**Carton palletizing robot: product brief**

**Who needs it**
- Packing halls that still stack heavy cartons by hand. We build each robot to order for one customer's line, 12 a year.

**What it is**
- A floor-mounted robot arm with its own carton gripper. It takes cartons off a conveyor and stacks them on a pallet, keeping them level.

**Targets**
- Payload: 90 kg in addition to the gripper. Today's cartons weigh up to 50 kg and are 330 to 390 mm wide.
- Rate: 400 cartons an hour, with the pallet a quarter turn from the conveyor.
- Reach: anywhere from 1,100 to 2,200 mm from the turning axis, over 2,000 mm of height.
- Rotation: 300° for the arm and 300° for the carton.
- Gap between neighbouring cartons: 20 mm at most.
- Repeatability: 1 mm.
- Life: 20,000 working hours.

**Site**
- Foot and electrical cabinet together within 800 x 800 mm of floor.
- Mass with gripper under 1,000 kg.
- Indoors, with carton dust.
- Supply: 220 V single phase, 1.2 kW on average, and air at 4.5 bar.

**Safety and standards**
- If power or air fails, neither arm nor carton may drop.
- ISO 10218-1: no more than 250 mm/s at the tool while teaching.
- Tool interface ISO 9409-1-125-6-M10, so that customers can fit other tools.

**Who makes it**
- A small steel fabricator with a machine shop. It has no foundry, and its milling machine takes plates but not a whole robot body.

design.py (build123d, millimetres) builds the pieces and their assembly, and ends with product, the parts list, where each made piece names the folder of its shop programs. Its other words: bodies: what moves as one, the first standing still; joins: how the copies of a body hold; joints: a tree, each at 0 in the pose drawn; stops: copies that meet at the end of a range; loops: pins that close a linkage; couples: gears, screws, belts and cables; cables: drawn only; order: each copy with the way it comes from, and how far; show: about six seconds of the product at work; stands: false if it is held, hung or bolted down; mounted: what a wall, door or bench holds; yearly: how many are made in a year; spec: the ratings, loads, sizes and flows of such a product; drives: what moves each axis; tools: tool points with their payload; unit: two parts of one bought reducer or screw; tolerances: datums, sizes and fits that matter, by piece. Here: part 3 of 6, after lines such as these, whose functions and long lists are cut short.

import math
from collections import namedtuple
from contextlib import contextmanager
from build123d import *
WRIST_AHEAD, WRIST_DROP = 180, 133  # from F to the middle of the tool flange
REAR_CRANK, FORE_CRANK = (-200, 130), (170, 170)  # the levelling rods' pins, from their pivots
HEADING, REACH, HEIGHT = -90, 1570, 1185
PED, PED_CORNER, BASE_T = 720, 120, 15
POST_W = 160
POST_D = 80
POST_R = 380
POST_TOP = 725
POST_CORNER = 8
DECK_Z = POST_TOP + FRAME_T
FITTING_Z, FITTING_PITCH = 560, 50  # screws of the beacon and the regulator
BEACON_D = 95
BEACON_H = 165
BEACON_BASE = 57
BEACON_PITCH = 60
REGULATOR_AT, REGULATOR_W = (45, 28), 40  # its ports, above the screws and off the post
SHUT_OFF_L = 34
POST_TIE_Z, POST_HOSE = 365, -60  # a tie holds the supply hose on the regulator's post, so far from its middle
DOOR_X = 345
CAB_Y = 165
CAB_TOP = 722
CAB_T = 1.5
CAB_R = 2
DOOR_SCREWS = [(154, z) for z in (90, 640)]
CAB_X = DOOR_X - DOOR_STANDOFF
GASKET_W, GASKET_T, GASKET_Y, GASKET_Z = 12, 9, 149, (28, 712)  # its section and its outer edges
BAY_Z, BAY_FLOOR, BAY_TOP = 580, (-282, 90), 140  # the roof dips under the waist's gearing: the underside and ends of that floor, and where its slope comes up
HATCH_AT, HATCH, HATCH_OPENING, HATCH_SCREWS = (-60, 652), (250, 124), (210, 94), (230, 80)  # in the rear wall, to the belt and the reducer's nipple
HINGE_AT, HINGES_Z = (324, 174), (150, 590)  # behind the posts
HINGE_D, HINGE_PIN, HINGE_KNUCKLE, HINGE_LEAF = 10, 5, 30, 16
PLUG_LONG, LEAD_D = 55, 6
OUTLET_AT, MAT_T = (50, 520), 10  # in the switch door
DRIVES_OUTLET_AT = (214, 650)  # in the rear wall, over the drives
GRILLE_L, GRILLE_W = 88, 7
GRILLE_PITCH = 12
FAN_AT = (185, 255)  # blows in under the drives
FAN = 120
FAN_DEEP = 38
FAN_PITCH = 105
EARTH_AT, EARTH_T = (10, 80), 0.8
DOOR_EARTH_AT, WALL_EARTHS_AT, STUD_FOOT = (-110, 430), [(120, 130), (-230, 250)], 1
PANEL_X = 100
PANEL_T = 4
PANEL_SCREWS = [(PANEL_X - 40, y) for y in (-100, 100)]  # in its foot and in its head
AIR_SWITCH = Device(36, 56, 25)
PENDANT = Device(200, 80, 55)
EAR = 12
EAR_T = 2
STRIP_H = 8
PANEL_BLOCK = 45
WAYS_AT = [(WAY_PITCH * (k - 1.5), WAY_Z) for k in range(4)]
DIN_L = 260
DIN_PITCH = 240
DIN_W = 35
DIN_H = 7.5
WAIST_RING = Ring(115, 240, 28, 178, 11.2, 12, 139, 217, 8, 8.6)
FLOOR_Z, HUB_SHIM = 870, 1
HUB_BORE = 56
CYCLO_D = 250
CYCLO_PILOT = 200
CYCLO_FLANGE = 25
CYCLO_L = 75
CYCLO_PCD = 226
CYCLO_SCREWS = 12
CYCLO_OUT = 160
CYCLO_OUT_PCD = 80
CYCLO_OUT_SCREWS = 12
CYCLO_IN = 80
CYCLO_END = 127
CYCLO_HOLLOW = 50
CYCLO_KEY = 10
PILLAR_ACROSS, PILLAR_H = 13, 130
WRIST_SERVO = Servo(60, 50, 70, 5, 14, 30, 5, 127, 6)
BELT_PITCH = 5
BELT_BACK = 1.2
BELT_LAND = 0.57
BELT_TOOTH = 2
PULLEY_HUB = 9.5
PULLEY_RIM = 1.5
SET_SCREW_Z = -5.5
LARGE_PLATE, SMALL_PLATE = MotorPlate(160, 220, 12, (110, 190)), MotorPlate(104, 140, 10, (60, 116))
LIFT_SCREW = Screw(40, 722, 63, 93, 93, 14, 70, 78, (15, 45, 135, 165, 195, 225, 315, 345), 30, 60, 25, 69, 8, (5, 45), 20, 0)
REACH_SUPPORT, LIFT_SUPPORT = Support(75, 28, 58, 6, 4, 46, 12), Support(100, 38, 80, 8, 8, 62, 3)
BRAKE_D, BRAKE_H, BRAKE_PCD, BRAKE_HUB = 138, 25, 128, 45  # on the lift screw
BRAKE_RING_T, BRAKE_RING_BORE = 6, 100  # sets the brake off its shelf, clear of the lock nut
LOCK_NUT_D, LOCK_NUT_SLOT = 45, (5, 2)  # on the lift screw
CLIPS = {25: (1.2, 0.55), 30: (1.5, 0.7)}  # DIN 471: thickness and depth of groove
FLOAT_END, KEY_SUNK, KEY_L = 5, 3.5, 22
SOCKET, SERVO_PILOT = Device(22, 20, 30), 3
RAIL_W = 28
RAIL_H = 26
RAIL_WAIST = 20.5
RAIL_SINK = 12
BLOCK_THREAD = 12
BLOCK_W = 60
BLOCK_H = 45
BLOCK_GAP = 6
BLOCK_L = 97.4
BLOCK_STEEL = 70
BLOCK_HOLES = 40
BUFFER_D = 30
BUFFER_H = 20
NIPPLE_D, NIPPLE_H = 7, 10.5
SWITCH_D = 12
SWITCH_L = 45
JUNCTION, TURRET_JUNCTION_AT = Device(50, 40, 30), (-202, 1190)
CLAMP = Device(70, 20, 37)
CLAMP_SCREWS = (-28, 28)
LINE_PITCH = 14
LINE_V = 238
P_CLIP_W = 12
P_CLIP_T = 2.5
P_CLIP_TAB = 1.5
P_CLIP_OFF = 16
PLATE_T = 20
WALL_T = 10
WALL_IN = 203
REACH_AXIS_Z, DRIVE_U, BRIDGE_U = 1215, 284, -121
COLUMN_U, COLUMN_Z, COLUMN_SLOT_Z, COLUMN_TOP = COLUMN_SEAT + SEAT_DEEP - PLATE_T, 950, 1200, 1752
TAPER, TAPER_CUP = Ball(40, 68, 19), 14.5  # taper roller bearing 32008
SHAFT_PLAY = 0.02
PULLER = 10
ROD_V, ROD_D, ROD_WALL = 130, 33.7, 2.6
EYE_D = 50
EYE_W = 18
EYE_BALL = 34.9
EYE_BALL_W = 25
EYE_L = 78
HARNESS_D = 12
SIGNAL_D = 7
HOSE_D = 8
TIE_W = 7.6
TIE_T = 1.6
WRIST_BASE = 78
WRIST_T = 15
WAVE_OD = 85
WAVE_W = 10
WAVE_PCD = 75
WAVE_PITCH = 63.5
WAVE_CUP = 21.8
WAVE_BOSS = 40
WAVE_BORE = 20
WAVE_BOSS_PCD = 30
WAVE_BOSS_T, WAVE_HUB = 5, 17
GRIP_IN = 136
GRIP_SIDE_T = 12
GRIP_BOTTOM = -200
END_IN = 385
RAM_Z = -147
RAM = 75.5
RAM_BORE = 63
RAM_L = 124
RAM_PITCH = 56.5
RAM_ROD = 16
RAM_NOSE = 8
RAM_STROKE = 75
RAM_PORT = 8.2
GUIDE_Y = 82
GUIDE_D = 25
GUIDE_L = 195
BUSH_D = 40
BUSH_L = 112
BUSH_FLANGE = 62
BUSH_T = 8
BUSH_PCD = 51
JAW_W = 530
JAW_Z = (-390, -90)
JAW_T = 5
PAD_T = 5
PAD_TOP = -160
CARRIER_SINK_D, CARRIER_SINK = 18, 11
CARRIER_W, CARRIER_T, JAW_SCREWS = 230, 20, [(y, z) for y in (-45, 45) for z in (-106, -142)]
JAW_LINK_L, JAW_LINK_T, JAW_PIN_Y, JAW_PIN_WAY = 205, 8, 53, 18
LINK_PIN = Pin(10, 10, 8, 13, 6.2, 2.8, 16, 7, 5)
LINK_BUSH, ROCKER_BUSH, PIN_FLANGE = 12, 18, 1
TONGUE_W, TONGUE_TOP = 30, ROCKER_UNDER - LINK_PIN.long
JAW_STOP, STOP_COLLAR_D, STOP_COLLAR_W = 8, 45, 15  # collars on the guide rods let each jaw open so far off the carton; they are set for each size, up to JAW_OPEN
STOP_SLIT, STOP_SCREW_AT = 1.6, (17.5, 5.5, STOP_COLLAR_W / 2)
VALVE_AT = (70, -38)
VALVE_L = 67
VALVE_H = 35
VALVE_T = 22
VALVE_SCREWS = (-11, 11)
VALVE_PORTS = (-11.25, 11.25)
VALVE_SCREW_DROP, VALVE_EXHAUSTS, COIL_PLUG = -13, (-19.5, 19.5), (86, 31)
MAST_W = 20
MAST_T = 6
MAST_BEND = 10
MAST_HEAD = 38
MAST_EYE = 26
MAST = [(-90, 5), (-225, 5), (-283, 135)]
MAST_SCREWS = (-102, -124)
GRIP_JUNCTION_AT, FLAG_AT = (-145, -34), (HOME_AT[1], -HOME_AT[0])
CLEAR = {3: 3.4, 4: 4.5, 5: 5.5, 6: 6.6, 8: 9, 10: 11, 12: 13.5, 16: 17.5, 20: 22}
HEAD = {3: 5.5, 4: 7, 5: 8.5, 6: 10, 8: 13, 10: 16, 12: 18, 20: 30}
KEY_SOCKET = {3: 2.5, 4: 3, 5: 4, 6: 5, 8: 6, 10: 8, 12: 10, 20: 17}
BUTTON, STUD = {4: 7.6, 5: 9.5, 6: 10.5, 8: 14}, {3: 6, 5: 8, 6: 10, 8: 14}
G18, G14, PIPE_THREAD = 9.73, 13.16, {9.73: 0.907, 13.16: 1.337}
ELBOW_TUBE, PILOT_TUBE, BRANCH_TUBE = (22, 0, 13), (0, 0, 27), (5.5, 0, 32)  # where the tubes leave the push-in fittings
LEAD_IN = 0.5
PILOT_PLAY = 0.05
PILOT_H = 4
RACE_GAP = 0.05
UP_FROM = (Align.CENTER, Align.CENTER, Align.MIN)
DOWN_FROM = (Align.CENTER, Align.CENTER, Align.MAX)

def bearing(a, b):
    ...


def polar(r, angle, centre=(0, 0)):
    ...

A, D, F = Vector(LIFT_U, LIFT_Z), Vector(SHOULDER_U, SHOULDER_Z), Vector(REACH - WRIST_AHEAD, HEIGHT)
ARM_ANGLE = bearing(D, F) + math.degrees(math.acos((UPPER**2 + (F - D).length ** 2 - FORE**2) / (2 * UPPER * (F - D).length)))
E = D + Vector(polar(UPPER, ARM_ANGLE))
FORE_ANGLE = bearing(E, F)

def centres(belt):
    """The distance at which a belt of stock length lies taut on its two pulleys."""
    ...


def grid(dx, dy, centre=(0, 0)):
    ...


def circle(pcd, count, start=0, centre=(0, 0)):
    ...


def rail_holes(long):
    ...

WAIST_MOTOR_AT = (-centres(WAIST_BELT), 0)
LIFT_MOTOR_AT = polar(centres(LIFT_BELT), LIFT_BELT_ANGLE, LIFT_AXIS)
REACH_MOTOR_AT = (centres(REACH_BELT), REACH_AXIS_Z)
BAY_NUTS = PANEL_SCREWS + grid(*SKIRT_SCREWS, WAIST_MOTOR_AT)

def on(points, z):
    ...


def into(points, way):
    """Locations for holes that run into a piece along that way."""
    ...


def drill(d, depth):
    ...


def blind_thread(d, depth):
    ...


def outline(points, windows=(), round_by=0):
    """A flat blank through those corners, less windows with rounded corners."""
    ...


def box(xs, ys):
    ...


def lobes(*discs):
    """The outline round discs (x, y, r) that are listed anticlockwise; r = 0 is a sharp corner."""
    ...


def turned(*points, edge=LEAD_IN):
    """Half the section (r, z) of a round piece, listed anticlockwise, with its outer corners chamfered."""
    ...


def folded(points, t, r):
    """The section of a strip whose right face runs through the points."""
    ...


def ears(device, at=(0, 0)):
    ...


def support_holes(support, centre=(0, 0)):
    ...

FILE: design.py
def make_jaw_carrier():
    """The jaw lies on its top; its tongue takes the link's pin."""
    half, top, (left, right) = CARRIER_W / 2, JAW_Z[1], (side * TONGUE_W / 2 - JAW_PIN_Y for side in (-1, 1))
    with BuildPart() as plate:
        extrude(outline([(-half, GRIP_BOTTOM), (half, GRIP_BOTTOM), (half, top), (right, top), (right, TONGUE_TOP), (left, TONGUE_TOP), (left, top), (-half, top)],
                        round_by=6), CARRIER_T)
        with into([(-JAW_PIN_Y, TONGUE_TOP, CARRIER_T / 2)], (0, -1, 0)):
            blind_thread(LINK_PIN.screw, LINK_PIN.screw_l + 2)
        with on([(y, RAM_Z) for y in (-GUIDE_Y, 0, GUIDE_Y)], CARRIER_T):
            drill(CLEAR[10], CARRIER_T)
            drill(CARRIER_SINK_D, CARRIER_SINK)
        with on(JAW_SCREWS, CARRIER_T):
            drill(8, CARRIER_T)
    return plate.part


def make_jaw():
    with BuildPart() as plate:
        extrude(outline(box((-JAW_W / 2, JAW_W / 2), JAW_Z), round_by=5), JAW_T)
        with on(JAW_SCREWS, JAW_T):
            drill(CLEAR[8], JAW_T)
    return plate.part


def make_jaw_pad():
    with BuildPart() as pad:
        extrude(outline(box((-JAW_W / 2, JAW_W / 2), (JAW_Z[0], PAD_TOP)), round_by=5), PAD_T)
    return pad.part


def make_guide_rod():
    r = GUIDE_D / 2
    with BuildPart() as rod:
        revolve(turned((0, 0), (r, 0), (r, GUIDE_L), (0, GUIDE_L), edge=1), Axis.Z)
        with into([(0, 0, 0)], (0, 0, 1)):
            blind_thread(10, 20)
    return rod.part


def mast_eye():
    """The frame of the cables' eye: z = 0 is the mast's lower face, z points to the wrist and x up the mast."""
    along = (Vector(MAST[2]) - Vector(MAST[1])).normalized()
    return Plane((*MAST[2], 0), x_dir=along, z_dir=(along.Y, -along.X, 0)).location


def make_cable_mast():
    """Stays low until it is clear of the forearm at either end of the wrist's range."""
    with BuildPart() as mast:
        extrude(folded(MAST[::-1], MAST_T, MAST_BEND), MAST_W / 2, both=True)
        with Locations(mast_eye()):
            Cylinder(MAST_HEAD / 2, MAST_T, align=UP_FROM)
            Cylinder(MAST_EYE / 2, MAST_T, align=UP_FROM, mode=Mode.SUBTRACT)
        with into([(y, MAST[0][1], 0) for y in MAST_SCREWS], (0, 1, 0)):
            drill(CLEAR[6], MAST_T)
    return mast.part


# ======== Bought: fasteners
def spun(*points):
    """Revolves a half section (r, z) with sharp corners."""
    revolve(turned(*points, edge=0), Axis.Z)


def hexagon(across, z, high, mode=Mode.ADD):
    with BuildSketch(Plane.XY.offset(z)) as section:
        RegularPolygon(across / 2, 6, major_radius=False)
    extrude(section.sketch, high, mode=mode)


def shank(d, long):
    return (0, -long), (0.4 * d, -long), (d / 2, d / 10 - long)


def make_cap_screw(d, long):
    with BuildPart() as screw:
        spun(*shank(d, long), (d / 2, 0), (HEAD[d] / 2, 0), (HEAD[d] / 2, 0.9 * d), (HEAD[d] / 2 - d / 10, d), (0, d))
        hexagon(KEY_SOCKET[d], d / 2, d, Mode.SUBTRACT)
    return screw.part


def make_button_screw(d, long):
    r, high = BUTTON[d] / 2, 0.55 * d
    with BuildPart() as screw:
        with BuildSketch(Plane.XZ):
            with BuildLine():
                Polyline((0.4 * r, high), (0, high), *shank(d, long), (d / 2, 0), (r, 0), (r, 0.15 * high))
                RadiusArc((r, 0.15 * high), (0.4 * r, high), -1.2 * r)
            make_face()
        revolve(axis=Axis.Z)
        hexagon(KEY_SOCKET[d] - 1, 0.3 * high, d, Mode.SUBTRACT)
    return screw.part


def make_countersunk_screw(d, long):
    with BuildPart() as screw:
        spun(*shank(d, long), (d / 2, -0.62 * d), (1.12 * d, 0), (0, 0))
        hexagon(KEY_SOCKET[d] - 2, -0.4 * d, d, Mode.SUBTRACT)
    return screw.part


def make_set_screw(d, long):
    with BuildPart() as screw:
        spun(*shank(d, long), (d / 2, 0), (0, 0))
        hexagon(d / 2, -0.4 * long, long, Mode.SUBTRACT)
    return screw.part


def make_hex_bolt(d, long, across, high):
    with BuildPart() as bolt:
        spun(*shank(d, long), (d / 2, 0), (0, 0))
        hexagon(across, 0, high)
    return bolt.part


def make_shoulder_screw(size):
    """ISO 7379; its shoulder seats on z = 0."""
    r, top = size.d / 2 - 0.02, size.long + size.head_h
    with BuildPart() as screw:
        spun(*shank(size.screw, size.screw_l), (size.screw / 2, -size.neck_l), (size.neck / 2, -size.neck_l), (size.neck / 2, 0), (r, 0), (r, size.long),
             (size.head / 2, size.long), (size.head / 2, top), (0, top))
        hexagon(size.key, top - 5, 5, Mode.SUBTRACT)
    return screw.part


def make_pin_bush(d, od, long, flanged):
    bore, r, flange_r = d / 2 + 0.02, od / 2, od / 2 + 3
    with BuildPart() as bush:
        spun(*([(bore, -PIN_FLANGE), (flange_r, -PIN_FLANGE), (flange_r, 0)] if flanged else [(bore, 0)]), (r, 0), (r, long), (bore, long))
    return bush.part


def make_weld_stud():
    with BuildPart() as stud:
        spun((0, 0), (7, 0), (7, STUD_FOOT), (3, STUD_FOOT), (3, 12), (0, 12))
    return stud.part


def nipple():
    """DIN 71412 A, standing on the current location."""
    Cylinder(NIPPLE_D / 2, 3, align=UP_FROM)
    Cylinder(2.25, NIPPLE_H - 2, align=UP_FROM)
    with Locations((0, 0, NIPPLE_H - 3.25)):
        Sphere(3.25)


def make_grease_nipple():
    with BuildPart() as piece:
        nipple()
        hexagon(NIPPLE_D, 0, 3)
        Cylinder(3, 5.5, align=DOWN_FROM)
    return piece.part


def make_flush_nipple():
    with BuildPart() as piece:
        spun(*shank(PULLER, 8), (PULLER / 2, 0), (3, 0), (1, -2), (0, -2))
        Box(PULLER, 1.2, 1.5, align=DOWN_FROM, mode=Mode.SUBTRACT)
    return piece.part


def make_hinge_leaf(sheet_y, way):
    """A knuckle on z, with a flag that runs that way along x and lies on a sheet."""
    drop = HINGE_AT[1] - sheet_y
    with BuildPart() as leaf:
        Cylinder(HINGE_D / 2, HINGE_KNUCKLE)
        extrude(outline([(0, 0), (way * 2, -drop), (way * HINGE_LEAF, -drop), (way * HINGE_LEAF, 2.5 - drop), (way * 4, 2.5 - drop), (way * 4, 0)][::way]),
                HINGE_KNUCKLE / 2, both=True)
        Cylinder(HINGE_PIN / 2 + 0.05, HINGE_KNUCKLE, mode=Mode.SUBTRACT)
    return leaf.part


def make_hinge_pin():
    with BuildPart() as pin:
        spun(*shank(HINGE_PIN, 2 * HINGE_KNUCKLE), (HINGE_PIN / 2, 0), (HINGE_D / 2 - 1, 0), (HINGE_D / 2 - 1, 2), (0, 3))
    return pin.part


def make_dowel(d, long):
    with BuildPart() as pin:
        revolve(turned((0, 0), (d / 2, 0), (d / 2, long), (0, long), edge=d / 10), Axis.Z)
    return pin.part


def make_nut(d, across, high):
    with BuildPart() as nut:
        hexagon(across, 0, high)
        with on([(0, 0)], high):
            drill(d, high)
    return nut.part


def make_lift_lock_nut():
    """A tube socket goes up through the shelf to its slots, and a key to the locking screws in its face, before the brake is fitted."""
    (wide, deep), d, long = LOCK_NUT_SLOT, LIFT_SCREW.journal, LIFT_SCREW.lock
    with BuildPart() as nut:
        spun(*box((d / 2, LOCK_NUT_D / 2), (0, long)))
        with PolarLocations(LOCK_NUT_D / 2, 4):
            Box(2 * deep, wide, long, align=UP_FROM, mode=Mode.SUBTRACT)
        with on(circle((d + LOCK_NUT_D) / 2, 4, 45), long):
            drill(3, 3)
    return nut.part


def make_stop_collar():
    r = STOP_COLLAR_D / 2
    with BuildPart() as collar:
        spun(*box((GUIDE_D / 2, r), (0, STOP_COLLAR_W)))
        Box(r, STOP_SLIT, STOP_COLLAR_W, align=(Align.MIN, Align.CENTER, Align.MIN), mode=Mode.SUBTRACT)
        x, seated, z = STOP_SCREW_AT
        for d, floor in ((HEAD[6] + 0.4, seated), (CLEAR[6], 0), (6, -r)):
            with into([(x, r, z)], (0, -1, 0)):
                drill(d, r - floor)
    return collar.part


def make_sleeve(od, bore, long):
    with BuildPart() as sleeve:
        spun(*box((bore / 2, od / 2), (0, long)))
    return sleeve.part


def make_clinch_nut():
    with BuildPart() as nut:
        spun((2.5, -0.9), (3.2, -0.9), (3.2, 0), (4.35, 0), (4.35, 2), (2.5, 2))
    return nut.part

def make_standoff(d, across, high):
    with BuildPart() as pillar:
        hexagon(across, 0, high)
        Cylinder(d / 2, STUD[d], align=DOWN_FROM)
        with on([(0, 0)], high):
            drill(d, 2 * d)
    return pillar.part


def make_circlip(d):
    thick, groove = CLIPS[d]
    with BuildPart() as clip:
        with BuildSketch():
            Circle(d / 2 + 2.5)
            Circle(d / 2 - groove, mode=Mode.SUBTRACT)
            Rectangle(d, 4, align=(Align.MIN, Align.CENTER), mode=Mode.SUBTRACT)
        extrude(amount=thick)
    return clip.part


def make_buffer():
    with BuildPart() as buffer:
        spun(*shank(8, 10), (4, 0), (BUFFER_D / 2, 0), (BUFFER_D / 2, BUFFER_H - 3), (BUFFER_D / 2 - 3, BUFFER_H), (0, BUFFER_H))
    return buffer.part


def bundle():
    """The signal cable, the motor cable and the hose that lie on a rod, as discs (x, y, r)."""
    return [(*polar((ROD_D + d) / 2 + 0.5, angle), d / 2 + 0.5) for d, angle in ((SIGNAL_D, -27), (HARNESS_D, 0), (HOSE_D, 28))]


def cable_tie(discs, back):
    """Drawn tight round those discs; its head lies so far behind their origin."""
    with BuildPart() as tie:
        extrude(lobes(*[(x, y, r + TIE_T) for x, y, r in discs]), TIE_W / 2, both=True)
        with Locations((-back - 3, 0)):
            Box(8, 11, 12)
        extrude(lobes(*discs), TIE_W, both=True, mode=Mode.SUBTRACT)
    return tie.part


def make_cable_tie():
    return cable_tie([(0, 0, ROD_D / 2), *bundle()], ROD_D / 2)


def make_post_tie():
    corners = [(x, y, POST_CORNER) for x, y in grid(POST_D - 2 * POST_CORNER, POST_W - 2 * POST_CORNER)]
    return cable_tie([corners[0], corners[2], ((POST_D + HOSE_D) / 2 + 0.5, POST_HOSE, HOSE_D / 2 + 0.5), corners[3], corners[1]], POST_D / 2)


# ======== Bought: bearings and guides
def race(size, outer):
    """One ring of a rolling bearing; the row of balls or rollers is a ridge on the inner ring."""
    r, z, ridge = (size.bore + size.od) / 4 + outer * RACE_GAP, size.wide / 2, size.wide / 5
    track = [(r, 0), (r, z - ridge), (r + ridge, z), (r, z + ridge), (r, size.wide)]
    skin = size.od / 2 if outer else size.bore / 2
    edge = -LEAD_IN if outer else LEAD_IN
    seat_face = [(skin + edge, 0), (skin, LEAD_IN), (skin, size.wide - LEAD_IN), (skin + edge, size.wide)]
    spun(*(seat_face + track[::-1] if outer else track + seat_face[::-1]))


def make_ball_race(size, outer):
    with BuildPart() as piece:
        race(size, outer)
    return piece.part


def make_roller_race(size, outer):
    with BuildPart() as piece:
        race(size, outer)
        with on(circle(size.outer_pcd if outer else size.inner_pcd, size.count), size.wide):
            drill(CLEAR[size.screw] if outer else size.screw, size.wide)
            if outer:
                drill(HEAD[size.screw] + 1, size.sink)
    return piece.part


def make_taper_cup():
    with BuildPart() as cup:
        spun((28.2, 0), (TAPER.od / 2 - 1, 0), (TAPER.od / 2, 1), (TAPER.od / 2, TAPER_CUP), (31.8, TAPER_CUP))
    return cup.part


def make_taper_cone():
    """The rollers and their cage are drawn as one cone."""
    with BuildPart() as cone:
        spun((TAPER.bore / 2, 0), (24.5, 0), (24.5, 2), (28.65, 2), (31.75, TAPER_CUP), (30, 16.5), (27, 16.5), (27, TAPER.wide), (TAPER.bore / 2, TAPER.wide))
    return cone.part


def make_lip_seal(shaft, od, wide):
    """Its closed back is on top."""
    r, out = shaft / 2, od / 2
    with BuildPart() as seal:
        spun((out - 2, 0), (out, 0), (out, wide), (r + 1.5, wide), (r + 1.5, 0.7 * wide), (r, 0.3 * wide), (r + 1.5, 0.1 * wide), (r + 3, 0.1 * wide),
             (r + 3, 0.7 * wide), (out - 2, 0.7 * wide))
    return seal.part


def make_rod_eye():
    """Its stud runs along x."""
    with BuildPart() as eye:
        Cylinder(EYE_D / 2, EYE_W)
        fillet(eye.edges().filter_by(GeomType.CIRCLE), 2.5)
        with Locations(Plane.YZ.offset(EYE_D / 2 - 5).location):
            Cylinder(10, EYE_L - EYE_D / 2 + 5, align=UP_FROM)
        Sphere(EYE_BALL / 2 + 0.03, mode=Mode.SUBTRACT)
    return eye.part


def make_rod_ball():
    with BuildPart() as ball:
        Sphere(EYE_BALL / 2)
        Box(EYE_D, EYE_D, EYE_BALL_W, mode=Mode.INTERSECT)
        Cylinder(10, EYE_D, mode=Mode.SUBTRACT)
    return ball.part


def rail_section(play):
    w, n = RAIL_W / 2 + play, RAIL_WAIST / 2 + play
    side = [(w, 0), (w, 12 - play), (n, 15 - play), (n, 18 + play), (w, 21 - play), (w, RAIL_H + play)]
    return Plane.YZ * outline(side + [(-y, z) for y, z in side[::-1]])


def make_rail(long):
    with BuildPart() as rail:
        extrude(rail_section(0), long / 2, both=True)
        with on([(x, 0) for x in rail_holes(long)], RAIL_H):
            drill(CLEAR[8], RAIL_H)
            drill(HEAD[8] + 1, RAIL_SINK)
    return rail.part


def make_rail_block():
    with BuildPart() as block:
        with on([(0, 0)], BLOCK_GAP):
            Box(BLOCK_STEEL, BLOCK_W, BLOCK_H - BLOCK_GAP, align=UP_FROM)
            Box(BLOCK_L, BLOCK_W - 2, BLOCK_H - BLOCK_GAP - 2, align=UP_FROM)
        extrude(rail_section(0.05), BLOCK_L, both=True, mode=Mode.SUBTRACT)
        with on(grid(BLOCK_HOLES, BLOCK_HOLES), BLOCK_H):
            drill(8, BLOCK_THREAD)
        with into([(BLOCK_L / 2, 0, BLOCK_H - 10)], (-1, 0, 0)):
            nipple()
    return block.part


def make_guide_bush():
    with BuildPart() as bush:
        spun((GUIDE_D / 2 + 0.025, 0), (BUSH_FLANGE / 2, 0), (BUSH_FLANGE / 2, BUSH_T), (BUSH_D / 2, BUSH_T), (BUSH_D / 2, BUSH_L), (GUIDE_D / 2 + 0.025, BUSH_L))
        with on(circle(BUSH_PCD, 4, 45), BUSH_T):
            drill(CLEAR[5], BUSH_T)
    return bush.part


# ======== Bought: motors and gearing
def key_top(d, wide):
    return d / 2 + 0.4 * wide


def key(d, wide, z, long, mode=Mode.ADD):
    """A parallel key in a shaft, or its keyway in a hub, toward +x."""
    with Locations((d / 2 - 2, 0, z)):
        Box(key_top(d, wide) - d / 2 + 2, wide, long, align=(Align.MIN, Align.CENTER, Align.MIN), mode=mode)


def rotor(servo, play):
    r, drum, front, back = servo.shaft / 2 + play / 10, servo.frame / 4 + play, -servo.flange - 5 + play / 10, -0.65 * servo.long - play / 10
    return turned((0, back - 20), (r, back - 20), (r, back), (drum, back), (drum, front), (r, front), (r, servo.reach), (0, servo.reach), edge=0)


def socket_at(servo):
    """Where the cable leaves the motor's angled socket, toward the back."""
    return servo.frame / 2 + SOCKET.h / 2, 0, -0.8 * servo.long


def make_servo_case(servo):
    waist = servo.pcd - HEAD[servo.screw] - 2  # the body's corners are cut to clear the screws
    with BuildPart() as case:
        with BuildSketch():
            RectangleRounded(servo.frame, servo.frame, servo.frame / 16)
        extrude(amount=-servo.flange)
        with BuildSketch():
            Rectangle(servo.frame, servo.frame)
            Rectangle(waist, waist, rotation=45, mode=Mode.INTERSECT)
        extrude(amount=-0.8 * servo.long)
        Cylinder(0.42 * servo.frame, servo.long, align=DOWN_FROM)  # the encoder's cap
        Cylinder((servo.pilot - PILOT_PLAY) / 2, SERVO_PILOT, align=UP_FROM)
        with Locations(socket_at(servo)):
            Box(SOCKET.h, SOCKET.w, SOCKET.deep, align=UP_FROM)
        with on(circle(servo.pcd, 4, 45), 0):
            drill(CLEAR[servo.screw], servo.flange)
        revolve(rotor(servo, 0.5), Axis.Z, mode=Mode.SUBTRACT)
    return case.part


def make_servo_rotor(servo):
    with BuildPart() as shaft:
        revolve(rotor(servo, 0), Axis.Z)
        key(servo.shaft, servo.key, 0.3 * servo.reach, 0.65 * servo.reach)
    return shaft.part


def pitch_radius(teeth):
    return teeth * BELT_PITCH / (2 * math.pi)


def belt_lean(belt):
    return math.asin((pitch_radius(belt.large) - pitch_radius(belt.small)) / centres(belt))


def on_belt(belt, s, out):
    """The point s along the loop, clockwise from where it leaves the small pulley, and that far outside its pitch line."""
    small, large, apart, lean = pitch_radius(belt.small), pitch_radius(belt.large), centres(belt), belt_lean(belt)
    run, wrap, normal = apart * math.cos(lean), large * (math.pi + 2 * lean), 90 + math.degrees(lean)
    if s < run:
        return polar(s, normal - 90, polar(small + out, normal))
    if s < run + wrap:
        return polar(large + out, normal - math.degrees((s - run) / large), (apart, 0))
    if s < 2 * run + wrap:
        return polar(s - run - wrap, -normal - 90, polar(large + out, -normal, (apart, 0)))
    return polar(small + out, -normal - math.degrees((s - 2 * run - wrap) / small))


def phases(belt):
    """The angles of a groove in the small and in the large pulley, on their outer sides, that mesh with the belt."""
    teeth = [Vector(on_belt(belt, (k + 0.5) * BELT_PITCH, 0)) for k in range(belt.teeth)]
    return bearing(Vector(), min(teeth, key=lambda p: p.X)), bearing(Vector(centres(belt), 0), max(teeth, key=lambda p: p.X))


def make_belt(belt):
    tooth = [(-1.6, 0), (-0.8, BELT_TOOTH), (0.8, BELT_TOOTH), (1.6, 0)]
    with BuildPart() as piece:
        with BuildSketch():
            add(lobes((0, 0, pitch_radius(belt.small) + BELT_BACK), (centres(belt), 0, pitch_radius(belt.large) + BELT_BACK)))
            Polygon(*[on_belt(belt, (k + 0.5) * BELT_PITCH + s, -BELT_LAND - deep) for k in range(belt.teeth) for s, deep in tooth][::-1], align=None, mode=Mode.SUBTRACT)
        extrude(amount=belt.wide)
    return piece.part


def pulley_hub(bore, wide):
    return key_top(bore, wide) + 7


def make_pulley(teeth, belt, bore, wide, flanged):
    """The teeth stand on z = 0 and the hub hangs below."""
    r, face, step = pitch_radius(teeth), belt.wide + 2, 360 / teeth
    groove = [(-1.75, 0), (-1, BELT_TOOTH + 0.2), (1, BELT_TOOTH + 0.2), (1.75, 0)]
    with BuildPart() as pulley:
        extrude(outline([polar(r - BELT_LAND - 0.02 - deep, step * (k + s / BELT_PITCH)) for k in range(teeth) for s, deep in groove]), face)
        Cylinder(pulley_hub(bore, wide), PULLEY_HUB, align=DOWN_FROM)
        if flanged:
            with Locations((0, 0, -PULLEY_RIM), (0, 0, face)):
                Cylinder(r + 2, PULLEY_RIM, align=UP_FROM)
        Cylinder(bore / 2, 4 * face, mode=Mode.SUBTRACT)
        key(bore, wide, -2 * face, 4 * face, Mode.SUBTRACT)
        with into([(pulley_hub(bore, wide), 0, SET_SCREW_Z)], (-1, 0, 0)):
            drill(5, 7)
    return pulley.part


def make_ball_screw(screw, float_bearing):
    """Its shoulder on the fixed bearing is z = 0. The ball track is drawn plain."""
    j, d, clip = screw.journal / 2, screw.drive / 2, screw.long + float_bearing.wide
    end, tip, (thick, groove) = -screw.journal_l - screw.drive_l, clip + FLOAT_END, CLIPS[screw.journal]
    with BuildPart() as spindle:
        spun((0, end), (d, end), (d, -screw.journal_l), (j, -screw.journal_l), (j, 0), (screw.d / 2, 0), (screw.d / 2, screw.long), (j, screw.long), (j, clip),
             (j - groove, clip), (j - groove, clip + thick + 0.1), (j, clip + thick + 0.1), (j, tip), (0, tip))
        with Locations(*[(d - KEY_SUNK, 0, end + z) for z in screw.keys]):
            Box(KEY_SUNK, screw.key, KEY_L, align=(Align.MIN, Align.CENTER, Align.MIN), mode=Mode.SUBTRACT)
        if screw is LIFT_SCREW:
            with into([(0, 0, end)], (0, 0, 1)):
                blind_thread(8, 20)
    return spindle.part


def make_key(screw):
    with BuildPart() as piece:
        Box(key_top(screw.drive, screw.key) - screw.drive / 2 + KEY_SUNK, screw.key, KEY_L, align=(Align.MIN, Align.CENTER, Align.MIN))
    return piece.part


def make_ball_nut(screw):
    with BuildPart() as nut:
        Cylinder(screw.flange / 2, screw.flange_t, align=DOWN_FROM)
        Box(screw.flange, screw.flat, screw.flange_t, align=DOWN_FROM, mode=Mode.INTERSECT)
        Cylinder((screw.nut - PILOT_PLAY) / 2, screw.nut_l - screw.flange_t, align=UP_FROM)
        Cylinder(screw.d / 2 + 0.2, 2 * screw.nut_l, mode=Mode.SUBTRACT)
        with on([polar(screw.pcd / 2, a) for a in screw.angles], 0):
            drill(CLEAR[8], screw.flange_t)
        with into([(*polar(screw.pcd / 2, screw.nipple), -screw.flange_t)], (0, 0, 1)):
            nipple()
    return nut.part


def support_race(screw, support, gap):
    r, ridge, wide = screw.journal / 2 + 6 + gap, 4, support.wide
    return turned((0, -wide), (r, -wide), (r, 6 - wide), (r + ridge, 10 - wide), (r + ridge, -10), (r, -6), (r, 0), (0, 0), edge=0)


def make_support_housing(screw, support):
    """The thick outer ring of a double-direction angular contact thrust bearing, on the ball screw's origin."""
    with BuildPart() as unit:
        Cylinder(support.od / 2, support.wide, align=DOWN_FROM)
        revolve(support_race(screw, support, RACE_GAP), Axis.Z, mode=Mode.SUBTRACT)
        with on(support_holes(support), 0):
            drill(CLEAR[support.screw], support.wide)
    return unit.part


def make_support_rings(screw, support):
    with BuildPart() as rings:
        revolve(support_race(screw, support, 0), Axis.Z)
        drill(screw.journal, support.wide)
    return rings.part


def brake_disc(gap):
    hub, disc = BRAKE_HUB / 2 + gap, BRAKE_PCD / 2 - 8 + gap
    return [(hub, -BRAKE_H), (hub, -12 - gap), (disc, -12 - gap), (disc, gap - 6), (hub, gap - 6), (hub, 0)]


def make_brake():
    """Hangs under z = 0."""
    with BuildPart() as brake:
        spun((BRAKE_D / 2, -BRAKE_H), (BRAKE_D / 2, 0), *brake_disc(0.2)[::-1])
        with on(circle(BRAKE_PCD, 3, 90), 0):
            drill(CLEAR[4], BRAKE_H)
    return brake.part


def make_brake_hub():
    """With its friction disc."""
    bore, rise = LIFT_SCREW.drive, PLATE_T - LIFT_SUPPORT.sunk + LIFT_SUPPORT.wide - LIFT_SCREW.journal_l + BRAKE_RING_T
    with BuildPart() as hub:
        spun((bore / 2, rise - BRAKE_H), (BRAKE_HUB / 2, rise - BRAKE_H), *brake_disc(0)[1:-1], (BRAKE_HUB / 2, rise), (bore / 2, rise))
        key(bore, LIFT_SCREW.key, -BRAKE_H, 2 * BRAKE_H, Mode.SUBTRACT)
    return hub.part


def make_hub_shim():
    with BuildPart() as shim:
        spun(*box((HUB_BORE / 2, (WAIST_RING.bore - 5) / 2), (0, HUB_SHIM)))
        with on(circle(CYCLO_OUT_PCD, CYCLO_OUT_SCREWS), HUB_SHIM):
            drill(CLEAR[10], HUB_SHIM)
    return shim.part


def make_reducer_case():
    """A hollow cycloidal reducer; its flange seats under z = 0."""
    pilot, out, inlet, deep = CYCLO_PILOT / 2, CYCLO_OUT / 2 + RACE_GAP, CYCLO_IN / 2 + RACE_GAP, CYCLO_FLANGE + 5
    with BuildPart() as case:
        spun((inlet, -CYCLO_L), (pilot, -CYCLO_L), (pilot, -CYCLO_FLANGE), (CYCLO_D / 2, -CYCLO_FLANGE), (CYCLO_D / 2, 0), (pilot, 0), (pilot, PILOT_H),
             (out, PILOT_H), (out, -10), (out + 5, -15), (out, -20), (out, -deep),
             (inlet, -deep), (inlet, -50), (inlet + 5, -55), (inlet, -60))
        with on(circle(CYCLO_PCD, CYCLO_SCREWS), 0):
            drill(CLEAR[10], CYCLO_FLANGE)
        with into([(*polar(pilot - 0.5, 15), 15 - CYCLO_L)], polar(-1, 15)):
            nipple()
    return case.part


def make_reducer_output():
    """With the tube that shields the cables from the input."""
    out, tube, deep = CYCLO_OUT / 2, (HUB_BORE - PILOT_PLAY) / 2, CYCLO_FLANGE + 4
    with BuildPart() as output:
        spun((CYCLO_HOLLOW / 2, -CYCLO_END), (tube, -CYCLO_END), (tube, -deep), (out, -deep), (out, -20), (out + 5, -15), (out, -10), (out, 0), (tube, 0),
             (tube, 15), (CYCLO_HOLLOW / 2, 15))
        with on(circle(CYCLO_OUT_PCD, CYCLO_OUT_SCREWS), 0):
            drill(10, 20)
    return output.part


def make_reducer_input():
    r, bore = CYCLO_IN / 2, HUB_BORE / 2 + 1
    with BuildPart() as shaft:
        spun((bore, -CYCLO_END), (r, -CYCLO_END), (r, -60), (r + 5, -55), (r, -50), (r, -CYCLO_FLANGE - 5), (bore, -CYCLO_FLANGE - 5))
        key(CYCLO_IN, CYCLO_KEY, 1 - CYCLO_END, 34)
    return shaft.part


def make_circular_spline():
    with BuildPart() as spline:
        spun(*box((WAVE_PITCH / 2 + 0.05, (WAVE_OD - SHAFT_PLAY) / 2), (0, WAVE_W)))
        with on(circle(WAVE_PCD, 12), WAVE_W):
            drill(CLEAR[4], WAVE_W)
    return spline.part


def make_flexspline():
    r, low, boss, wall = WAVE_PITCH / 2 - 0.2, -WAVE_CUP, WAVE_BOSS / 2, 1.1
    with BuildPart() as cup:
        spun((WAVE_BORE / 2, low), (boss, low), (boss, low + 0.4), (r - 3, low + 0.4), (r, low + 3.4), (r, WAVE_W), (r - wall, WAVE_W), (r - wall, low + 4),
             (r - 3.5, low + 1.4), (boss, low + 1.4), (boss, low + WAVE_BOSS_T), (WAVE_BORE / 2, low + WAVE_BOSS_T))
        with on(circle(WAVE_BOSS_PCD, 8), low + WAVE_BOSS_T):
            drill(CLEAR[6], WAVE_BOSS_T)
    return cup.part


def make_wave_generator():
    bore, hub = WRIST_SERVO.shaft, pulley_hub(WRIST_SERVO.shaft, WRIST_SERVO.key)
    with BuildPart() as plug:
        spun((bore / 2, 0), (WAVE_PITCH / 2 - 1.5, 0), (WAVE_PITCH / 2 - 1.5, WAVE_W - 1), (hub, WAVE_W - 1), (hub, WAVE_HUB), (bore / 2, WAVE_HUB))
        key(bore, WRIST_SERVO.key, 0, WAVE_HUB, Mode.SUBTRACT)
        with into([(hub, 0, WAVE_HUB - 3.5)], (-1, 0, 0)):
            drill(5, 7)
    return plug.part


# ======== Bought: air
def ram_ports():
    return [(0, RAM / 2, z) for z in (RAM_PORT, RAM_L - RAM_PORT)]


def make_ram_body():
    """Its back is z = 0 and its ports face +y."""
    cap = 2 * RAM_PORT
    with BuildPart() as ram:
        with BuildSketch():
            RectangleRounded(RAM, RAM, 7.5)
        extrude(amount=RAM_L)
        with on([(0, 0)], RAM_L - cap):
            drill(RAM_BORE, RAM_L - 2 * cap)
        with on([(0, 0)], RAM_L):
            drill(RAM_ROD + 0.1, cap)
        with into([(x, y, 0) for x, y in grid(RAM_PITCH, RAM_PITCH)], (0, 0, 1)):
            drill(8, 16)
        with into(ram_ports(), (0, -1, 0)):
            drill(G18, 7.5)
    return ram.part


def make_ram_rod():
    """Drawn in its body's place, right in."""
    cap, r, piston = 2 * RAM_PORT, RAM_ROD / 2, RAM_BORE / 2 - 0.05
    with BuildPart() as rod:
        spun((0, cap), (piston, cap), (piston, RAM_L - cap - RAM_STROKE), (r, RAM_L - cap - RAM_STROKE), (r, RAM_L + RAM_NOSE), (0, RAM_L + RAM_NOSE))
        with on([(0, 0)], RAM_L + RAM_NOSE):
            drill(10, 16)
    return rod.part


def valve_ports():
    """Outlets A and B, the supply, and the two exhausts: (x, side, thread)."""
    return [*((x, 1, G14) for x in VALVE_PORTS), (0, -1, G14), *((x, -1, G18) for x in VALVE_EXHAUSTS)]


def make_valve_body():
    with BuildPart() as valve:
        Box(VALVE_L, VALVE_H, VALVE_T, align=UP_FROM)
        with on([(x, VALVE_SCREW_DROP) for x in VALVE_SCREWS], VALVE_T):
            drill(4.3, VALVE_T)
        for x, side, d in valve_ports():
            with into([(x, side * VALVE_H / 2, VALVE_T / 2)], (0, -side, 0)):
                drill(d, 10)
    return valve.part


def make_valve_coil():
    """With its pilot block and plug, on the valve's +x end; z = 0 is its middle."""
    with BuildPart() as coil:
        x = VALVE_L / 2
        extrude(outline([(x, -17), (x + 14, -17), (x + 14, -12), (x + 43, -12), (x + 43, COIL_PLUG[1] + 11), (x + 15, COIL_PLUG[1] + 11), (x + 15, 17), (x, 17)]),
                VALVE_T / 2 - 0.5, both=True)
        with Locations(Plane.YZ.offset(COIL_PLUG[0]).location * Pos(COIL_PLUG[1], 0)):
            Cylinder(7.5, 10, align=DOWN_FROM)
    return coil.part


def fitting(thread, across):
    Cylinder(thread / 2, 6, align=DOWN_FROM)
    hexagon(across, 0, 5)


def make_elbow(thread, across, tube, pilot=False):
    """The tube goes in from +x, and a pilot tube from above."""
    with BuildPart() as elbow:
        fitting(thread, across)
        Cylinder(tube / 2 + 2.5, ELBOW_TUBE[2] + tube / 2 + 3, align=UP_FROM)
        with Locations(Plane.YZ.offset(ELBOW_TUBE[0]).location * Pos(0, ELBOW_TUBE[2])):
            Cylinder(tube / 2 + 2, ELBOW_TUBE[0], align=DOWN_FROM)
        if pilot:
            Cylinder(4, PILOT_TUBE[2], align=UP_FROM)
    return elbow.part


def make_branch():
    with BuildPart() as branch:
        fitting(G14, 16)
        with BuildSketch(Plane.XY.offset(5)):
            SlotOverall(2 * BRANCH_TUBE[0] + 10, 11)
        extrude(amount=BRANCH_TUBE[2] - 5)
    return branch.part


def make_silencer():
    with BuildPart() as silencer:
        fitting(G18, 12)
        with on([(0, 0)], 5):
            Cone(5.5, 4, 13, align=UP_FROM)
    return silencer.part


def make_shut_off():
    """Screws into the regulator's inlet; its knob takes a padlock."""
    with BuildPart() as valve:
        fitting(G14, 17)
        with on([(0, 0)], 5):
            Cylinder(11, SHUT_OFF_L - 5, align=UP_FROM)
        with into([(0, 0, SHUT_OFF_L / 2)], (1, 0, 0)):
            Cylinder(5, 16, align=UP_FROM)
            with Locations((0, 0, 16)):
                Cylinder(9, 6, align=UP_FROM)
        with on([(0, 0)], SHUT_OFF_L):
            drill(G14, 10)
    return valve.part


def make_regulator():
    """Filter, regulator and gauge on their bracket: z = 0 is the post, y is up, and the air runs along x."""
    y, z = REGULATOR_AT
    with BuildPart() as unit:
        Box(FITTING_PITCH + 20, 24, 3, align=UP_FROM)
        with Locations((0, y / 2, 0)):
            Box(36, y + 40, 3, align=UP_FROM)
        with Locations((0, y, 3)):
            Box(REGULATOR_W, 40, 2 * z - 6, align=UP_FROM)
        with Locations(Plane.ZX.offset(y).location * Pos(z, 0)):
            Cylinder(15, 52, align=UP_FROM)
            Cylinder(17, 95, align=DOWN_FROM)
        with Locations((0, y, 2 * z - 3)):
            Cylinder(21, 20, align=UP_FROM)
        with on([(side * FITTING_PITCH / 2, 0) for side in (-1, 1)], 3):
            drill(CLEAR[4], 3)
        for side in (-1, 1):
            with into([(side * REGULATOR_W / 2, y, z)], (-side, 0, 0)):
                drill(G14, 10)
    return unit.part


# ======== Bought: electrics
def make_device(device):
    """A housing with two screw ears and a terminal strip on its front."""
    with BuildPart() as unit:
        Box(device.w, device.h, device.deep - STRIP_H, align=UP_FROM)
        Box(device.w - 12, device.h - 12, device.deep, align=UP_FROM)
        Box(device.w - 10, device.h + 2 * EAR, EAR_T, align=UP_FROM)
        with on(ears(device), EAR_T):
            drill(CLEAR[4], EAR_T)
    return unit.part


def make_din_rail():
    with BuildPart() as rail:
        half = [(13.5, 0), (13.5, DIN_H - 1), (DIN_W / 2, DIN_H - 1), (DIN_W / 2, DIN_H), (12.5, DIN_H), (12.5, 1)]
        extrude(Plane.YZ * outline(half + [(-y, z) for y, z in half[::-1]]), DIN_L / 2, both=True)
        with on([(side * DIN_PITCH / 2, 0) for side in (-1, 1)], 1):
            drill(CLEAR[4], 1)
    return rail.part


def make_rail_device(device):
    """Seats on a top-hat rail, whose foot is z = 0; two spring hooks catch behind its edges."""
    top, edge = DIN_H + device.deep, DIN_W / 2
    half = [(edge + 0.05, DIN_H + 8), (edge + 0.05, DIN_H - 1), (edge - 0.5, DIN_H - 1), (edge + 0.5, DIN_H - 4), (edge + 1.3, DIN_H - 4), (edge + 1.3, DIN_H + 8),
            (edge + 3, DIN_H + 8), (edge + 3, DIN_H),
            (device.h / 2, DIN_H), (device.h / 2, top - 18), (device.h / 4, top - 18), (device.h / 4, top)]
    half = [(edge - 1, DIN_H), (edge - 1, DIN_H + 8)] + half
    with BuildPart() as unit:
        extrude(Plane.YZ * outline(half + [(-y, z) for y, z in half[::-1]]), device.w / 2, both=True)
    return unit.part


def make_panel_head(head_d, high):
    """A 22 mm lamp, button or knob; its collar seats on z = 0."""
    with BuildPart() as head:
        spun((0, -16), (11, -16), (11, 0), (14.5, 0), (14.5, 0.4 * high), (head_d / 2 + 0.1, 0.5 * high), (head_d / 2, 0.8 * high), (head_d / 3, high), (0, high))
    return head.part


def make_mode_switch():
    """With its key in."""
    with BuildPart() as head:
        spun((0, -16), (11, -16), (11, 0), (14.5, 0), (14.5, 12), (9, 14), (9, 20), (0, 20))
        with on([(0, 0)], 20):
            Box(2.5, 22, 22, align=UP_FROM)
    return head.part


def make_door_gasket():
    """Drawn free, on the door's inner face."""
    (low, high), y = GASKET_Z, GASKET_Y
    with BuildPart() as gasket:
        extrude(outline(box((-y, y), GASKET_Z)), GASKET_T)
        extrude(outline(box((GASKET_W - y, y - GASKET_W), (low + GASKET_W, high - GASKET_W))), GASKET_T, mode=Mode.SUBTRACT)
    return gasket.part


def make_roof_seal():
    bead = POST_TOP - CAB_TOP
    with BuildPart() as seal:
        with BuildSketch():
            RectangleRounded(2 * CAB_X, 2 * CAB_Y, CAB_R + CAB_T)
            Rectangle(2 * (CAB_X - bead), 2 * (CAB_Y - bead), mode=Mode.SUBTRACT)
        extrude(amount=bead)
    return seal.part


def make_panel_block():
    """The ring nut and the terminals behind a 22 mm head."""
    with BuildPart() as block:
        spun((11, 0), (14.5, 0), (14.5, 8), (13, 8), (13, PANEL_BLOCK), (0, PANEL_BLOCK), (0, 17), (11, 17))
    return block.part


def make_fan():
    with BuildPart() as fan:
        with BuildSketch():
            RectangleRounded(FAN, FAN, 6)
            Circle(FAN / 2 - 3, mode=Mode.SUBTRACT)
            Rectangle(FAN - 2, 6)
            Circle(26)
        extrude(amount=FAN_DEEP)
        with Locations((0, 0, FAN_DEEP / 2)):
            with PolarLocations(38, 4, 45):
                Box(30, 30, 2, rotation=(35, 0, 0))
        with on(grid(FAN_PITCH, FAN_PITCH), FAN_DEEP):
            drill(4, FAN_DEEP)
    return fan.part


def make_filter_mat():
    """In its slotted guard."""
    with BuildPart() as guard:
        with BuildSketch():
            RectangleRounded(FAN + 4, FAN + 4, 8)
        extrude(amount=MAT_T)
        with on([(0, GRILLE_PITCH * k) for k in range(-3, 4)], MAT_T):
            Box(GRILLE_L, GRILLE_W, 2, align=DOWN_FROM, mode=Mode.SUBTRACT)
        with on(grid(FAN_PITCH, FAN_PITCH), MAT_T):
            drill(CLEAR[4], MAT_T)
    return guard.part


def make_panel_socket():
    """IEC 61076-2-101, M12 A."""
    with BuildPart() as socket:
        spun((0, -15), (8, -15), (8, 0), (10, 0), (10, 4), (6, 4), (6, -5), (0, -5))
    return socket.part


def make_cable_plug():
    with BuildPart() as plug:
        spun((0, -8.5), (6, -8.5), (6, 0), (10, 0), (10, 14), (9.5, 14), (9.5, PLUG_LONG - 10), (5, PLUG_LONG), (0, PLUG_LONG))
    return plug.part


def make_aerial():
    with BuildPart() as aerial:
        spun((0, -10), (SWITCH_D / 2, -10), (SWITCH_D / 2, 0), (22, 0), (22, 8), (16, 15), (0, 15))
    return aerial.part


def make_pendant():
    """Lies on its back: the stop, the reset and start buttons, and the enabling switch in its side. Its cable leaves toward -x."""
    with BuildPart() as pendant:
        with BuildSketch():
            RectangleRounded(PENDANT.w, PENDANT.h, 18)
        extrude(amount=PENDANT.deep)
        fillet(pendant.edges().group_by(Axis.Z)[-1], 6)
        with on([(PENDANT.w / 2 - 35, 0)], PENDANT.deep):
            Cylinder(11, 15, align=UP_FROM)
            with Locations((0, 0, 15)):
                Cylinder(20, 14, align=UP_FROM)
        with on([(0, 0), (-45, 0)], PENDANT.deep):
            Cylinder(13, 8, align=UP_FROM)
        with Locations((0, PENDANT.h / 2, PENDANT.deep / 2)):
            Box(50, 12, 20)
        with into([(-PENDANT.w / 2, 0, 14)], (1, 0, 0)):
            Cylinder(9, 22, align=UP_FROM)
    return pendant.part


def make_gland(cable):
    with BuildPart() as gland:
        spun((0, -9), (10, -9), (10, 0), (10.5, 0), (10.5, 23), (8, 27), (0, 27))
        hexagon(25, 0, 6)
        hexagon(25, 10, 10)
        with on([(0, 0)], 27):
            drill(cable, 36)
    return gland.part


def make_grommet(hole, t):
    """Its groove takes the panel, whose face is z = 0."""
    r, lip = hole / 2, 2
    with BuildPart() as grommet:
        spun((r - 3, -lip), (r + 1.5, -lip), (r + 1.5, 0), (r, 0), (r, t), (r + 1.5, t), (r + 1.5, t + lip), (r - 3, t + lip))
    return grommet.part


def make_cable_clamp():
    """Its two halves are drawn as one block."""
    with BuildPart() as clamp:
        Box(*CLAMP, align=UP_FROM)
        for k, d in enumerate((HOSE_D, HARNESS_D, SIGNAL_D)):
            with into([(LINE_PITCH * (k - 1), CLAMP.h / 2, LINE_V - WALL_IN - WALL_T)], (0, -1, 0)):
                drill(d + 0.5, CLAMP.h)
        with on([(x, 0) for x in CLAMP_SCREWS], CLAMP.deep):
            drill(CLEAR[4], CLAMP.deep)
    return clamp.part


def clip_height(d):
    return d / 2 + P_CLIP_T


def make_p_clip(d):
    """The cable runs along x, and the tab lies toward +y."""
    with BuildPart() as clip:
        Box(P_CLIP_W, P_CLIP_OFF + P_CLIP_W / 2, P_CLIP_TAB, align=(Align.CENTER, Align.MIN, Align.MIN))
        with Locations(Plane.YZ.location * Pos(0, clip_height(d))):
            Cylinder(clip_height(d) - 0.2, P_CLIP_W)
            Cylinder(d / 2 + 0.25, P_CLIP_W, mode=Mode.SUBTRACT)
        with on([(0, P_CLIP_OFF)], P_CLIP_TAB):
            drill(CLEAR[5], P_CLIP_TAB)
    return clip.part


def make_earth_lug():
    """The wire goes in from +x."""
    with BuildPart() as lug:
        extrude(lobes((0, 0, 6), (12, 0, 3)), EARTH_T)
        with Locations(Plane.YZ.offset(12).location * Pos(0, 3.2)):
            Cylinder(3, 10, align=UP_FROM)
        with on([(0, 0)], EARTH_T):
            drill(6.4, EARTH_T)
    return lug.part


def make_beacon_base():
    with BuildPart() as base:
        revolve(turned((0, 0), (BEACON_D / 2, 0), (BEACON_D / 2, BEACON_BASE), (0, BEACON_BASE), edge=3), Axis.Z)
        with into([(0, side * BEACON_PITCH / 2, 0) for side in (-1, 1)], (0, 0, 1)):
            drill(5, 14)
    return base.part


def make_beacon_dome():
    with BuildPart() as dome:
        Cone(BEACON_D / 2 - 3, BEACON_D / 2 - 7, BEACON_H - BEACON_BASE, align=UP_FROM)
        fillet(dome.edges().sort_by(Axis.Z)[-1], 18)
    return dome.part


def make_proximity_switch():
    """Its sensing face is z = 0."""
    with BuildPart() as switch:
        revolve(turned((0, 0), (SWITCH_D / 2, 0), (SWITCH_D / 2, SWITCH_L), (0, SWITCH_L)), Axis.Z)
    return switch.part


# ======== Where each piece goes, in the order of assembly
PLACES, BODIES, JOINS, ORDER = {}, {"base": []}, [], []
benches = [ORDER]
WORLD, OVER = Location(), Rot(180, 0, 0)
OUT, IN = (0, 0, 1), (0, 0, -1)
SHORT_GRIP = {("Button", 4, 6), ("Button", 4, 8), ("Button", 5, 8), ("Button", 5, 10), ("Button", 6, 12), ("Button", 8, 20), ("Cap", 10, 25)}  # these screws stretch too little to stay tight by themselves


def spot(frame, *point):
    return [round(c, 4) for c in (frame * Pos(*point)).position]


def toward(frame, way):
    return [round(c, 7) + 0.0 for c in ((frame * Pos(*way)).position - frame.position).normalized()]


def axes(origin, x, z):
    return Plane(origin, x_dir=x, z_dir=z).location


def at(frame, points, z=0, turn=WORLD):
    return [frame * Pos(x, y, z) * turn for x, y in points]


def both(frame, z):
    """A piece on either side of the frame's middle plane, each facing outward."""
    return [frame * Pos(0, 0, z), frame * OVER * Pos(0, 0, z)]


def twins(frame, z, t):
    """Two plates of thickness t that lie the same way up, z from the frame's middle plane."""
    return [frame * Pos(0, 0, z), frame * Pos(0, 0, -z - t)]


def note(piece, body, place):
    PLACES.setdefault(piece, []).append(place)
    name = f"{piece}-{len(PLACES[piece])}"
    BODIES.setdefault(body, []).append(name)
    return name


def step(names, frame, way, travel):
    """The way is a direction in the frame's axes, or a list of straight moves outward from the place."""
    how = {"path": [[round(c * Vector(leg).length, 3) for c in toward(frame, leg)] for leg in way]} if isinstance(way, list) else {"from": toward(frame, way),
            "travel": travel}
    benches[-1].append({"put": names, **how} if benches[-1] else {"put": names})


def put(piece, body, *places, way=OUT, travel=120, **joins):
    """Fits copies of a piece, each coming from that way in its own axes, and joins them to the copies named."""
    names, steps = [note(piece, body, place) for place in places], {}
    for name, place in zip(names, places):
        steps.setdefault(tuple(toward(place, way[0] if isinstance(way, list) else way)), (place, []))[1].append(name)
    for place, together in steps.values():
        step(together, place, way, travel)
    JOINS.extend([name, other, kind] for kind, others in joins.items() for name in names for other in others)
    return names


def unit(*parts, way=OUT, travel=120):
    """Fits the parts (piece, body, place) of one bought unit together."""
    names = [note(*part) for part in parts]
    step(names, parts[0][2], way, travel)
    return names


def screws(d, long, body, places, kind="Cap", room=5, way=OUT, lock=None):
    locked = f", {lock or 'thread lock'}" * bool(lock or (kind, d, long) in SHORT_GRIP)
    return put(f"{kind} screw M{d}x{long}{locked}", body, *places, way=way, travel=long + room)


def dowels(size, body, places, piece, travel=120):
    """Pressed into that piece. The blind holes are drilled and reamed through the holes of the plate, with the two screwed together and lined up."""
    put(f"Dowel {size}", body, *places, travel=travel, press=[f"{piece}-1"])


@contextmanager
def aside(group):
    benches.append([])
    yield
    ORDER.append({"group": group, "steps": benches.pop()})


def bring(group, frame, way, travel=0):
    step(["@" + group], frame, way, travel)


def copies(piece, shape):
    return [place * shape for place in PLACES[piece]]


TURRET = Rot(0, 0, HEADING)
SIDE, CROSS = TURRET * Plane.XZ.location, TURRET * Plane.YZ.location  # axes (u, z, -v) and (v, z, u)
WRIST = TURRET * Pos(REACH, 0, HEIGHT - WRIST_DROP)
GRIPPER = WRIST * Rot(0, 0, 90)
PANEL = axes((PANEL_X, 0, 0), (0, -1, 0), (-1, 0, 0))
FRONT_WALL, REAR_WALL = axes((0, -CAB_Y, 0), (-1, 0, 0), (0, 1, 0)), axes((0, CAB_Y, 0), (1, 0, 0), (0, -1, 0))
DOOR, SWITCH_DOOR = axes((DOOR_X, 0, 0), (0, -1, 0), (-1, 0, 0)), axes((-DOOR_X, 0, 0), (0, 1, 0), (1, 0, 0))
EARTH_STUD = Pos(*EARTH_AT, BASE_T) * Rot(0, 0, 180)
SHEET_STUDS = {piece: sheet * Pos(*point, CAB_T) * Rot(0, 0, turn) for piece, sheet, point, turn in (
    ("Front wall", FRONT_WALL, WALL_EARTHS_AT[0], 90), ("Rear wall", REAR_WALL, WALL_EARTHS_AT[1], 90), ("Door", DOOR, DOOR_EARTH_AT, -90), ("Switch door", SWITCH_DOOR, DOOR_EARTH_AT, -90))}
BEACON = Rot(0, 0, 225) * Pos(POST_R + POST_D / 2, 0, 0)
POST_TIE = Rot(0, 0, 45) * Pos(POST_R, 0, POST_TIE_Z)
REGULATOR = Rot(0, 0, 45) * axes((POST_R + POST_D / 2, 0, FITTING_Z), (0, 1, 0), (1, 0, 0))
WAIST_MOTOR = Pos(*WAIST_MOTOR_AT, DECK_Z - PILLAR_H - LARGE_PLATE.t)
REACH_MOTOR = CROSS * Pos(*REACH_MOTOR_AT, DRIVE_U + PLATE_T) * Rot(0, 0, 180)
LIFT_MOTOR = TURRET * Pos(*LIFT_MOTOR_AT, COLUMN_Z + LARGE_PLATE.t) * OVER
REACH_MOTOR_CASE = REACH_MOTOR * Rot(0, 0, 180)  # its socket points to the wall, clear of the nut's bracket
WRIST_MOTOR = WRIST * Pos(0, 0, WRIST_BASE + WRIST_T) * OVER
VALVE_SIDE = GRIPPER * Plane.XZ.offset(GRIP_IN).location
VALVE = VALVE_SIDE * Pos(*VALVE_AT, GRIP_SIDE_T)
GRIP_JUNCTION, TURRET_JUNCTION = VALVE_SIDE * Pos(*GRIP_JUNCTION_AT, GRIP_SIDE_T), SIDE * Pos(*TURRET_JUNCTION_AT, -WALL_IN - WALL_T) * OVER
GRIP_ENDS = [GRIPPER * Rot(0, 0, turn) * axes((END_IN, 0, 0), (0, 1, 0), (1, 0, 0)) for turn in (0, 180)]
RAMS = [end * Pos(0, RAM_Z, 0) * Rot(0, 180, 0) for end in GRIP_ENDS]

JAWS = ("right jaw", "left jaw")


def pivot(point, angle=0):
    return SIDE * Pos(point.X, point.Y) * Rot(0, 0, angle)


def rod_frame(start, crank, angle):
    return pivot(start + Vector(crank), angle) * Pos(0, 0, -ROD_V)


REAR_ROD, FORE_ROD = rod_frame(D, REAR_CRANK, ARM_ANGLE), rod_frame(E, FORE_CRANK, FORE_ANGLE)


# ---- Belt drives
def pulleys(motor, belt, hub_out):
    """The places of the small and the large pulley, in mesh with the belt; x of the motor's frame points to the large one."""
    small, large = phases(belt)
    wheel = motor * Pos(centres(belt), 0, belt.start) * Rot(0, 0, large)
    return motor * Pos(0, 0, belt.start) * Rot(0, 0, small), wheel * Pos(0, 0, belt.wide + 2) * OVER if hub_out else wheel


def fit_pulley(piece, body, place, bore, wide, way, travel):
    put(piece, body, place, way=way, travel=travel)
    screws(5, 6, body, [place * axes((key_top(bore, wide) + 6, 0, SET_SCREW_Z), (0, 1, 0), (1, 0, 0))], "Set", lock="thread lock")


def fit_motor(axis, body, servo, case, shaft, long, travel=120):
    unit((f"{axis} motor", body, case), (f"{axis} motor shaft", f"{axis.lower()} motor", shaft), way=IN, travel=travel)
    screws(servo.screw, long, body, at(case, circle(servo.pcd, 4, 45), -servo.flange, OVER))


def ball_bearing(name, size, outer_body, inner_body, place, way=OUT):
    return unit((f"Bearing {name} outer ring", outer_body, place), (f"Bearing {name} inner ring", inner_body, place), way=way, travel=size.wide + 30)


def fit_support(axis, support, place, long):
    """The fixed bearing goes onto its plate from the thread's side."""
    unit((f"{axis} support housing", "turret", place), (f"{axis} support rings", f"{axis.lower()} screw", place), travel=60)
    screws(support.screw, long, "turret", at(place, support_holes(support)))


# ---- Pedestal
def earth_lug(stud):
    """The washer's teeth bite through to bare metal under the lug."""
    put("Toothed lock washer", "base", stud, travel=20)
    put("Earth lug", "base", stud * Pos(0, 0, EARTH_T), travel=20)


def earth_sheet(piece, sheet):
    stud = SHEET_STUDS[piece]
    put("Earth stud", "base", stud, travel=20, weld=sheet)
    earth_lug(stud * Pos(0, 0, STUD_FOOT))
    put("Earth nut", "base", stud * Pos(0, 0, STUD_FOOT + 2 * EARTH_T), travel=20)


def hinges(wall, above=0):
    """The knuckles of one door, on the end of a wall."""
    turn = Rot(0, 0, 0 if wall is REAR_WALL else 180)
    return [turn * Pos(*HINGE_AT, z + above * HINGE_KNUCKLE) for z in HINGES_Z]


def cabinet():
    """A welded box of walls, roof and sills, with its corners welded shut. It is fitted out on the bench, slid in between the posts, and bedded on the base plate in sealant."""
    for piece, wall in (("Front wall", FRONT_WALL), ("Rear wall", REAR_WALL)):
        with aside(piece.lower()):
            sheet = put(piece, "base", wall)
            put("Hinge wall leaf", "base", *hinges(wall, -0.5), way=(0, 1, 0), travel=20, weld=sheet)
            put("Door standoff", "base", *[wall * axes((CAB_T - CAB_X, z, CAB_Y - y), (0, 1, 0), (-1, 0, 0)) for y, z in DOOR_SCREWS], way=IN, travel=15, press=sheet)
            if wall is REAR_WALL:
                put("Clinch nut M5", "base", *at(wall, grid(*HATCH_SCREWS, HATCH_AT), CAB_T), travel=10, press=sheet)
            earth_sheet(piece, sheet)
    with aside("roof"):
        roof = put("Cabinet roof", "base", WORLD)
        put("Clinch nut M5", "base", *at(WORLD, BAY_NUTS, BAY_Z + CAB_T), travel=10, press=roof)
    with aside("panel"):
        put("Electrical panel", "base", PANEL)
        put("Grommet", "base", *at(PANEL, WAYS_AT), travel=15)
        fit_device("Pressure switch", AIR_SWITCH, AIR_SWITCH_PLACE, travel=30)
    with aside("cabinet"):
        bring("roof", WORLD, OUT)
        for group, wall in (("front wall", FRONT_WALL), ("rear wall", REAR_WALL)):
            bring(group, wall, IN, 60)
        walls = ["Front wall-1", "Rear wall-1"]
        JOINS.extend([*roof, wall, "weld"] for wall in walls)
        put("Door sill", "base", *[Rot(0, 0, turn) * Pos(CAB_X, 0, BASE_T) for turn in (0, 180)], way=IN, travel=40, weld=walls)
        put("Brush grommet", "base", Pos(0, 0, BAY_Z), travel=15)
        bring("panel", WORLD, IN, 600)
        screws(5, 10, "base", at(WORLD, PANEL_SCREWS, BAY_Z - PANEL_T, OVER), "Button")
        put("Fan", "base", REAR_WALL * Pos(*FAN_AT, CAB_T), way=[(0, 0, 40), (250, 0, 0)])
        fit_filter(REAR_WALL, FAN_AT)
        fit_outlet(REAR_WALL, DRIVES_OUTLET_AT, [(0, 0, 45), (0, -40, 0), (250, 0, 0)])
    bring("cabinet", WORLD, (1, 0, 0), 720)
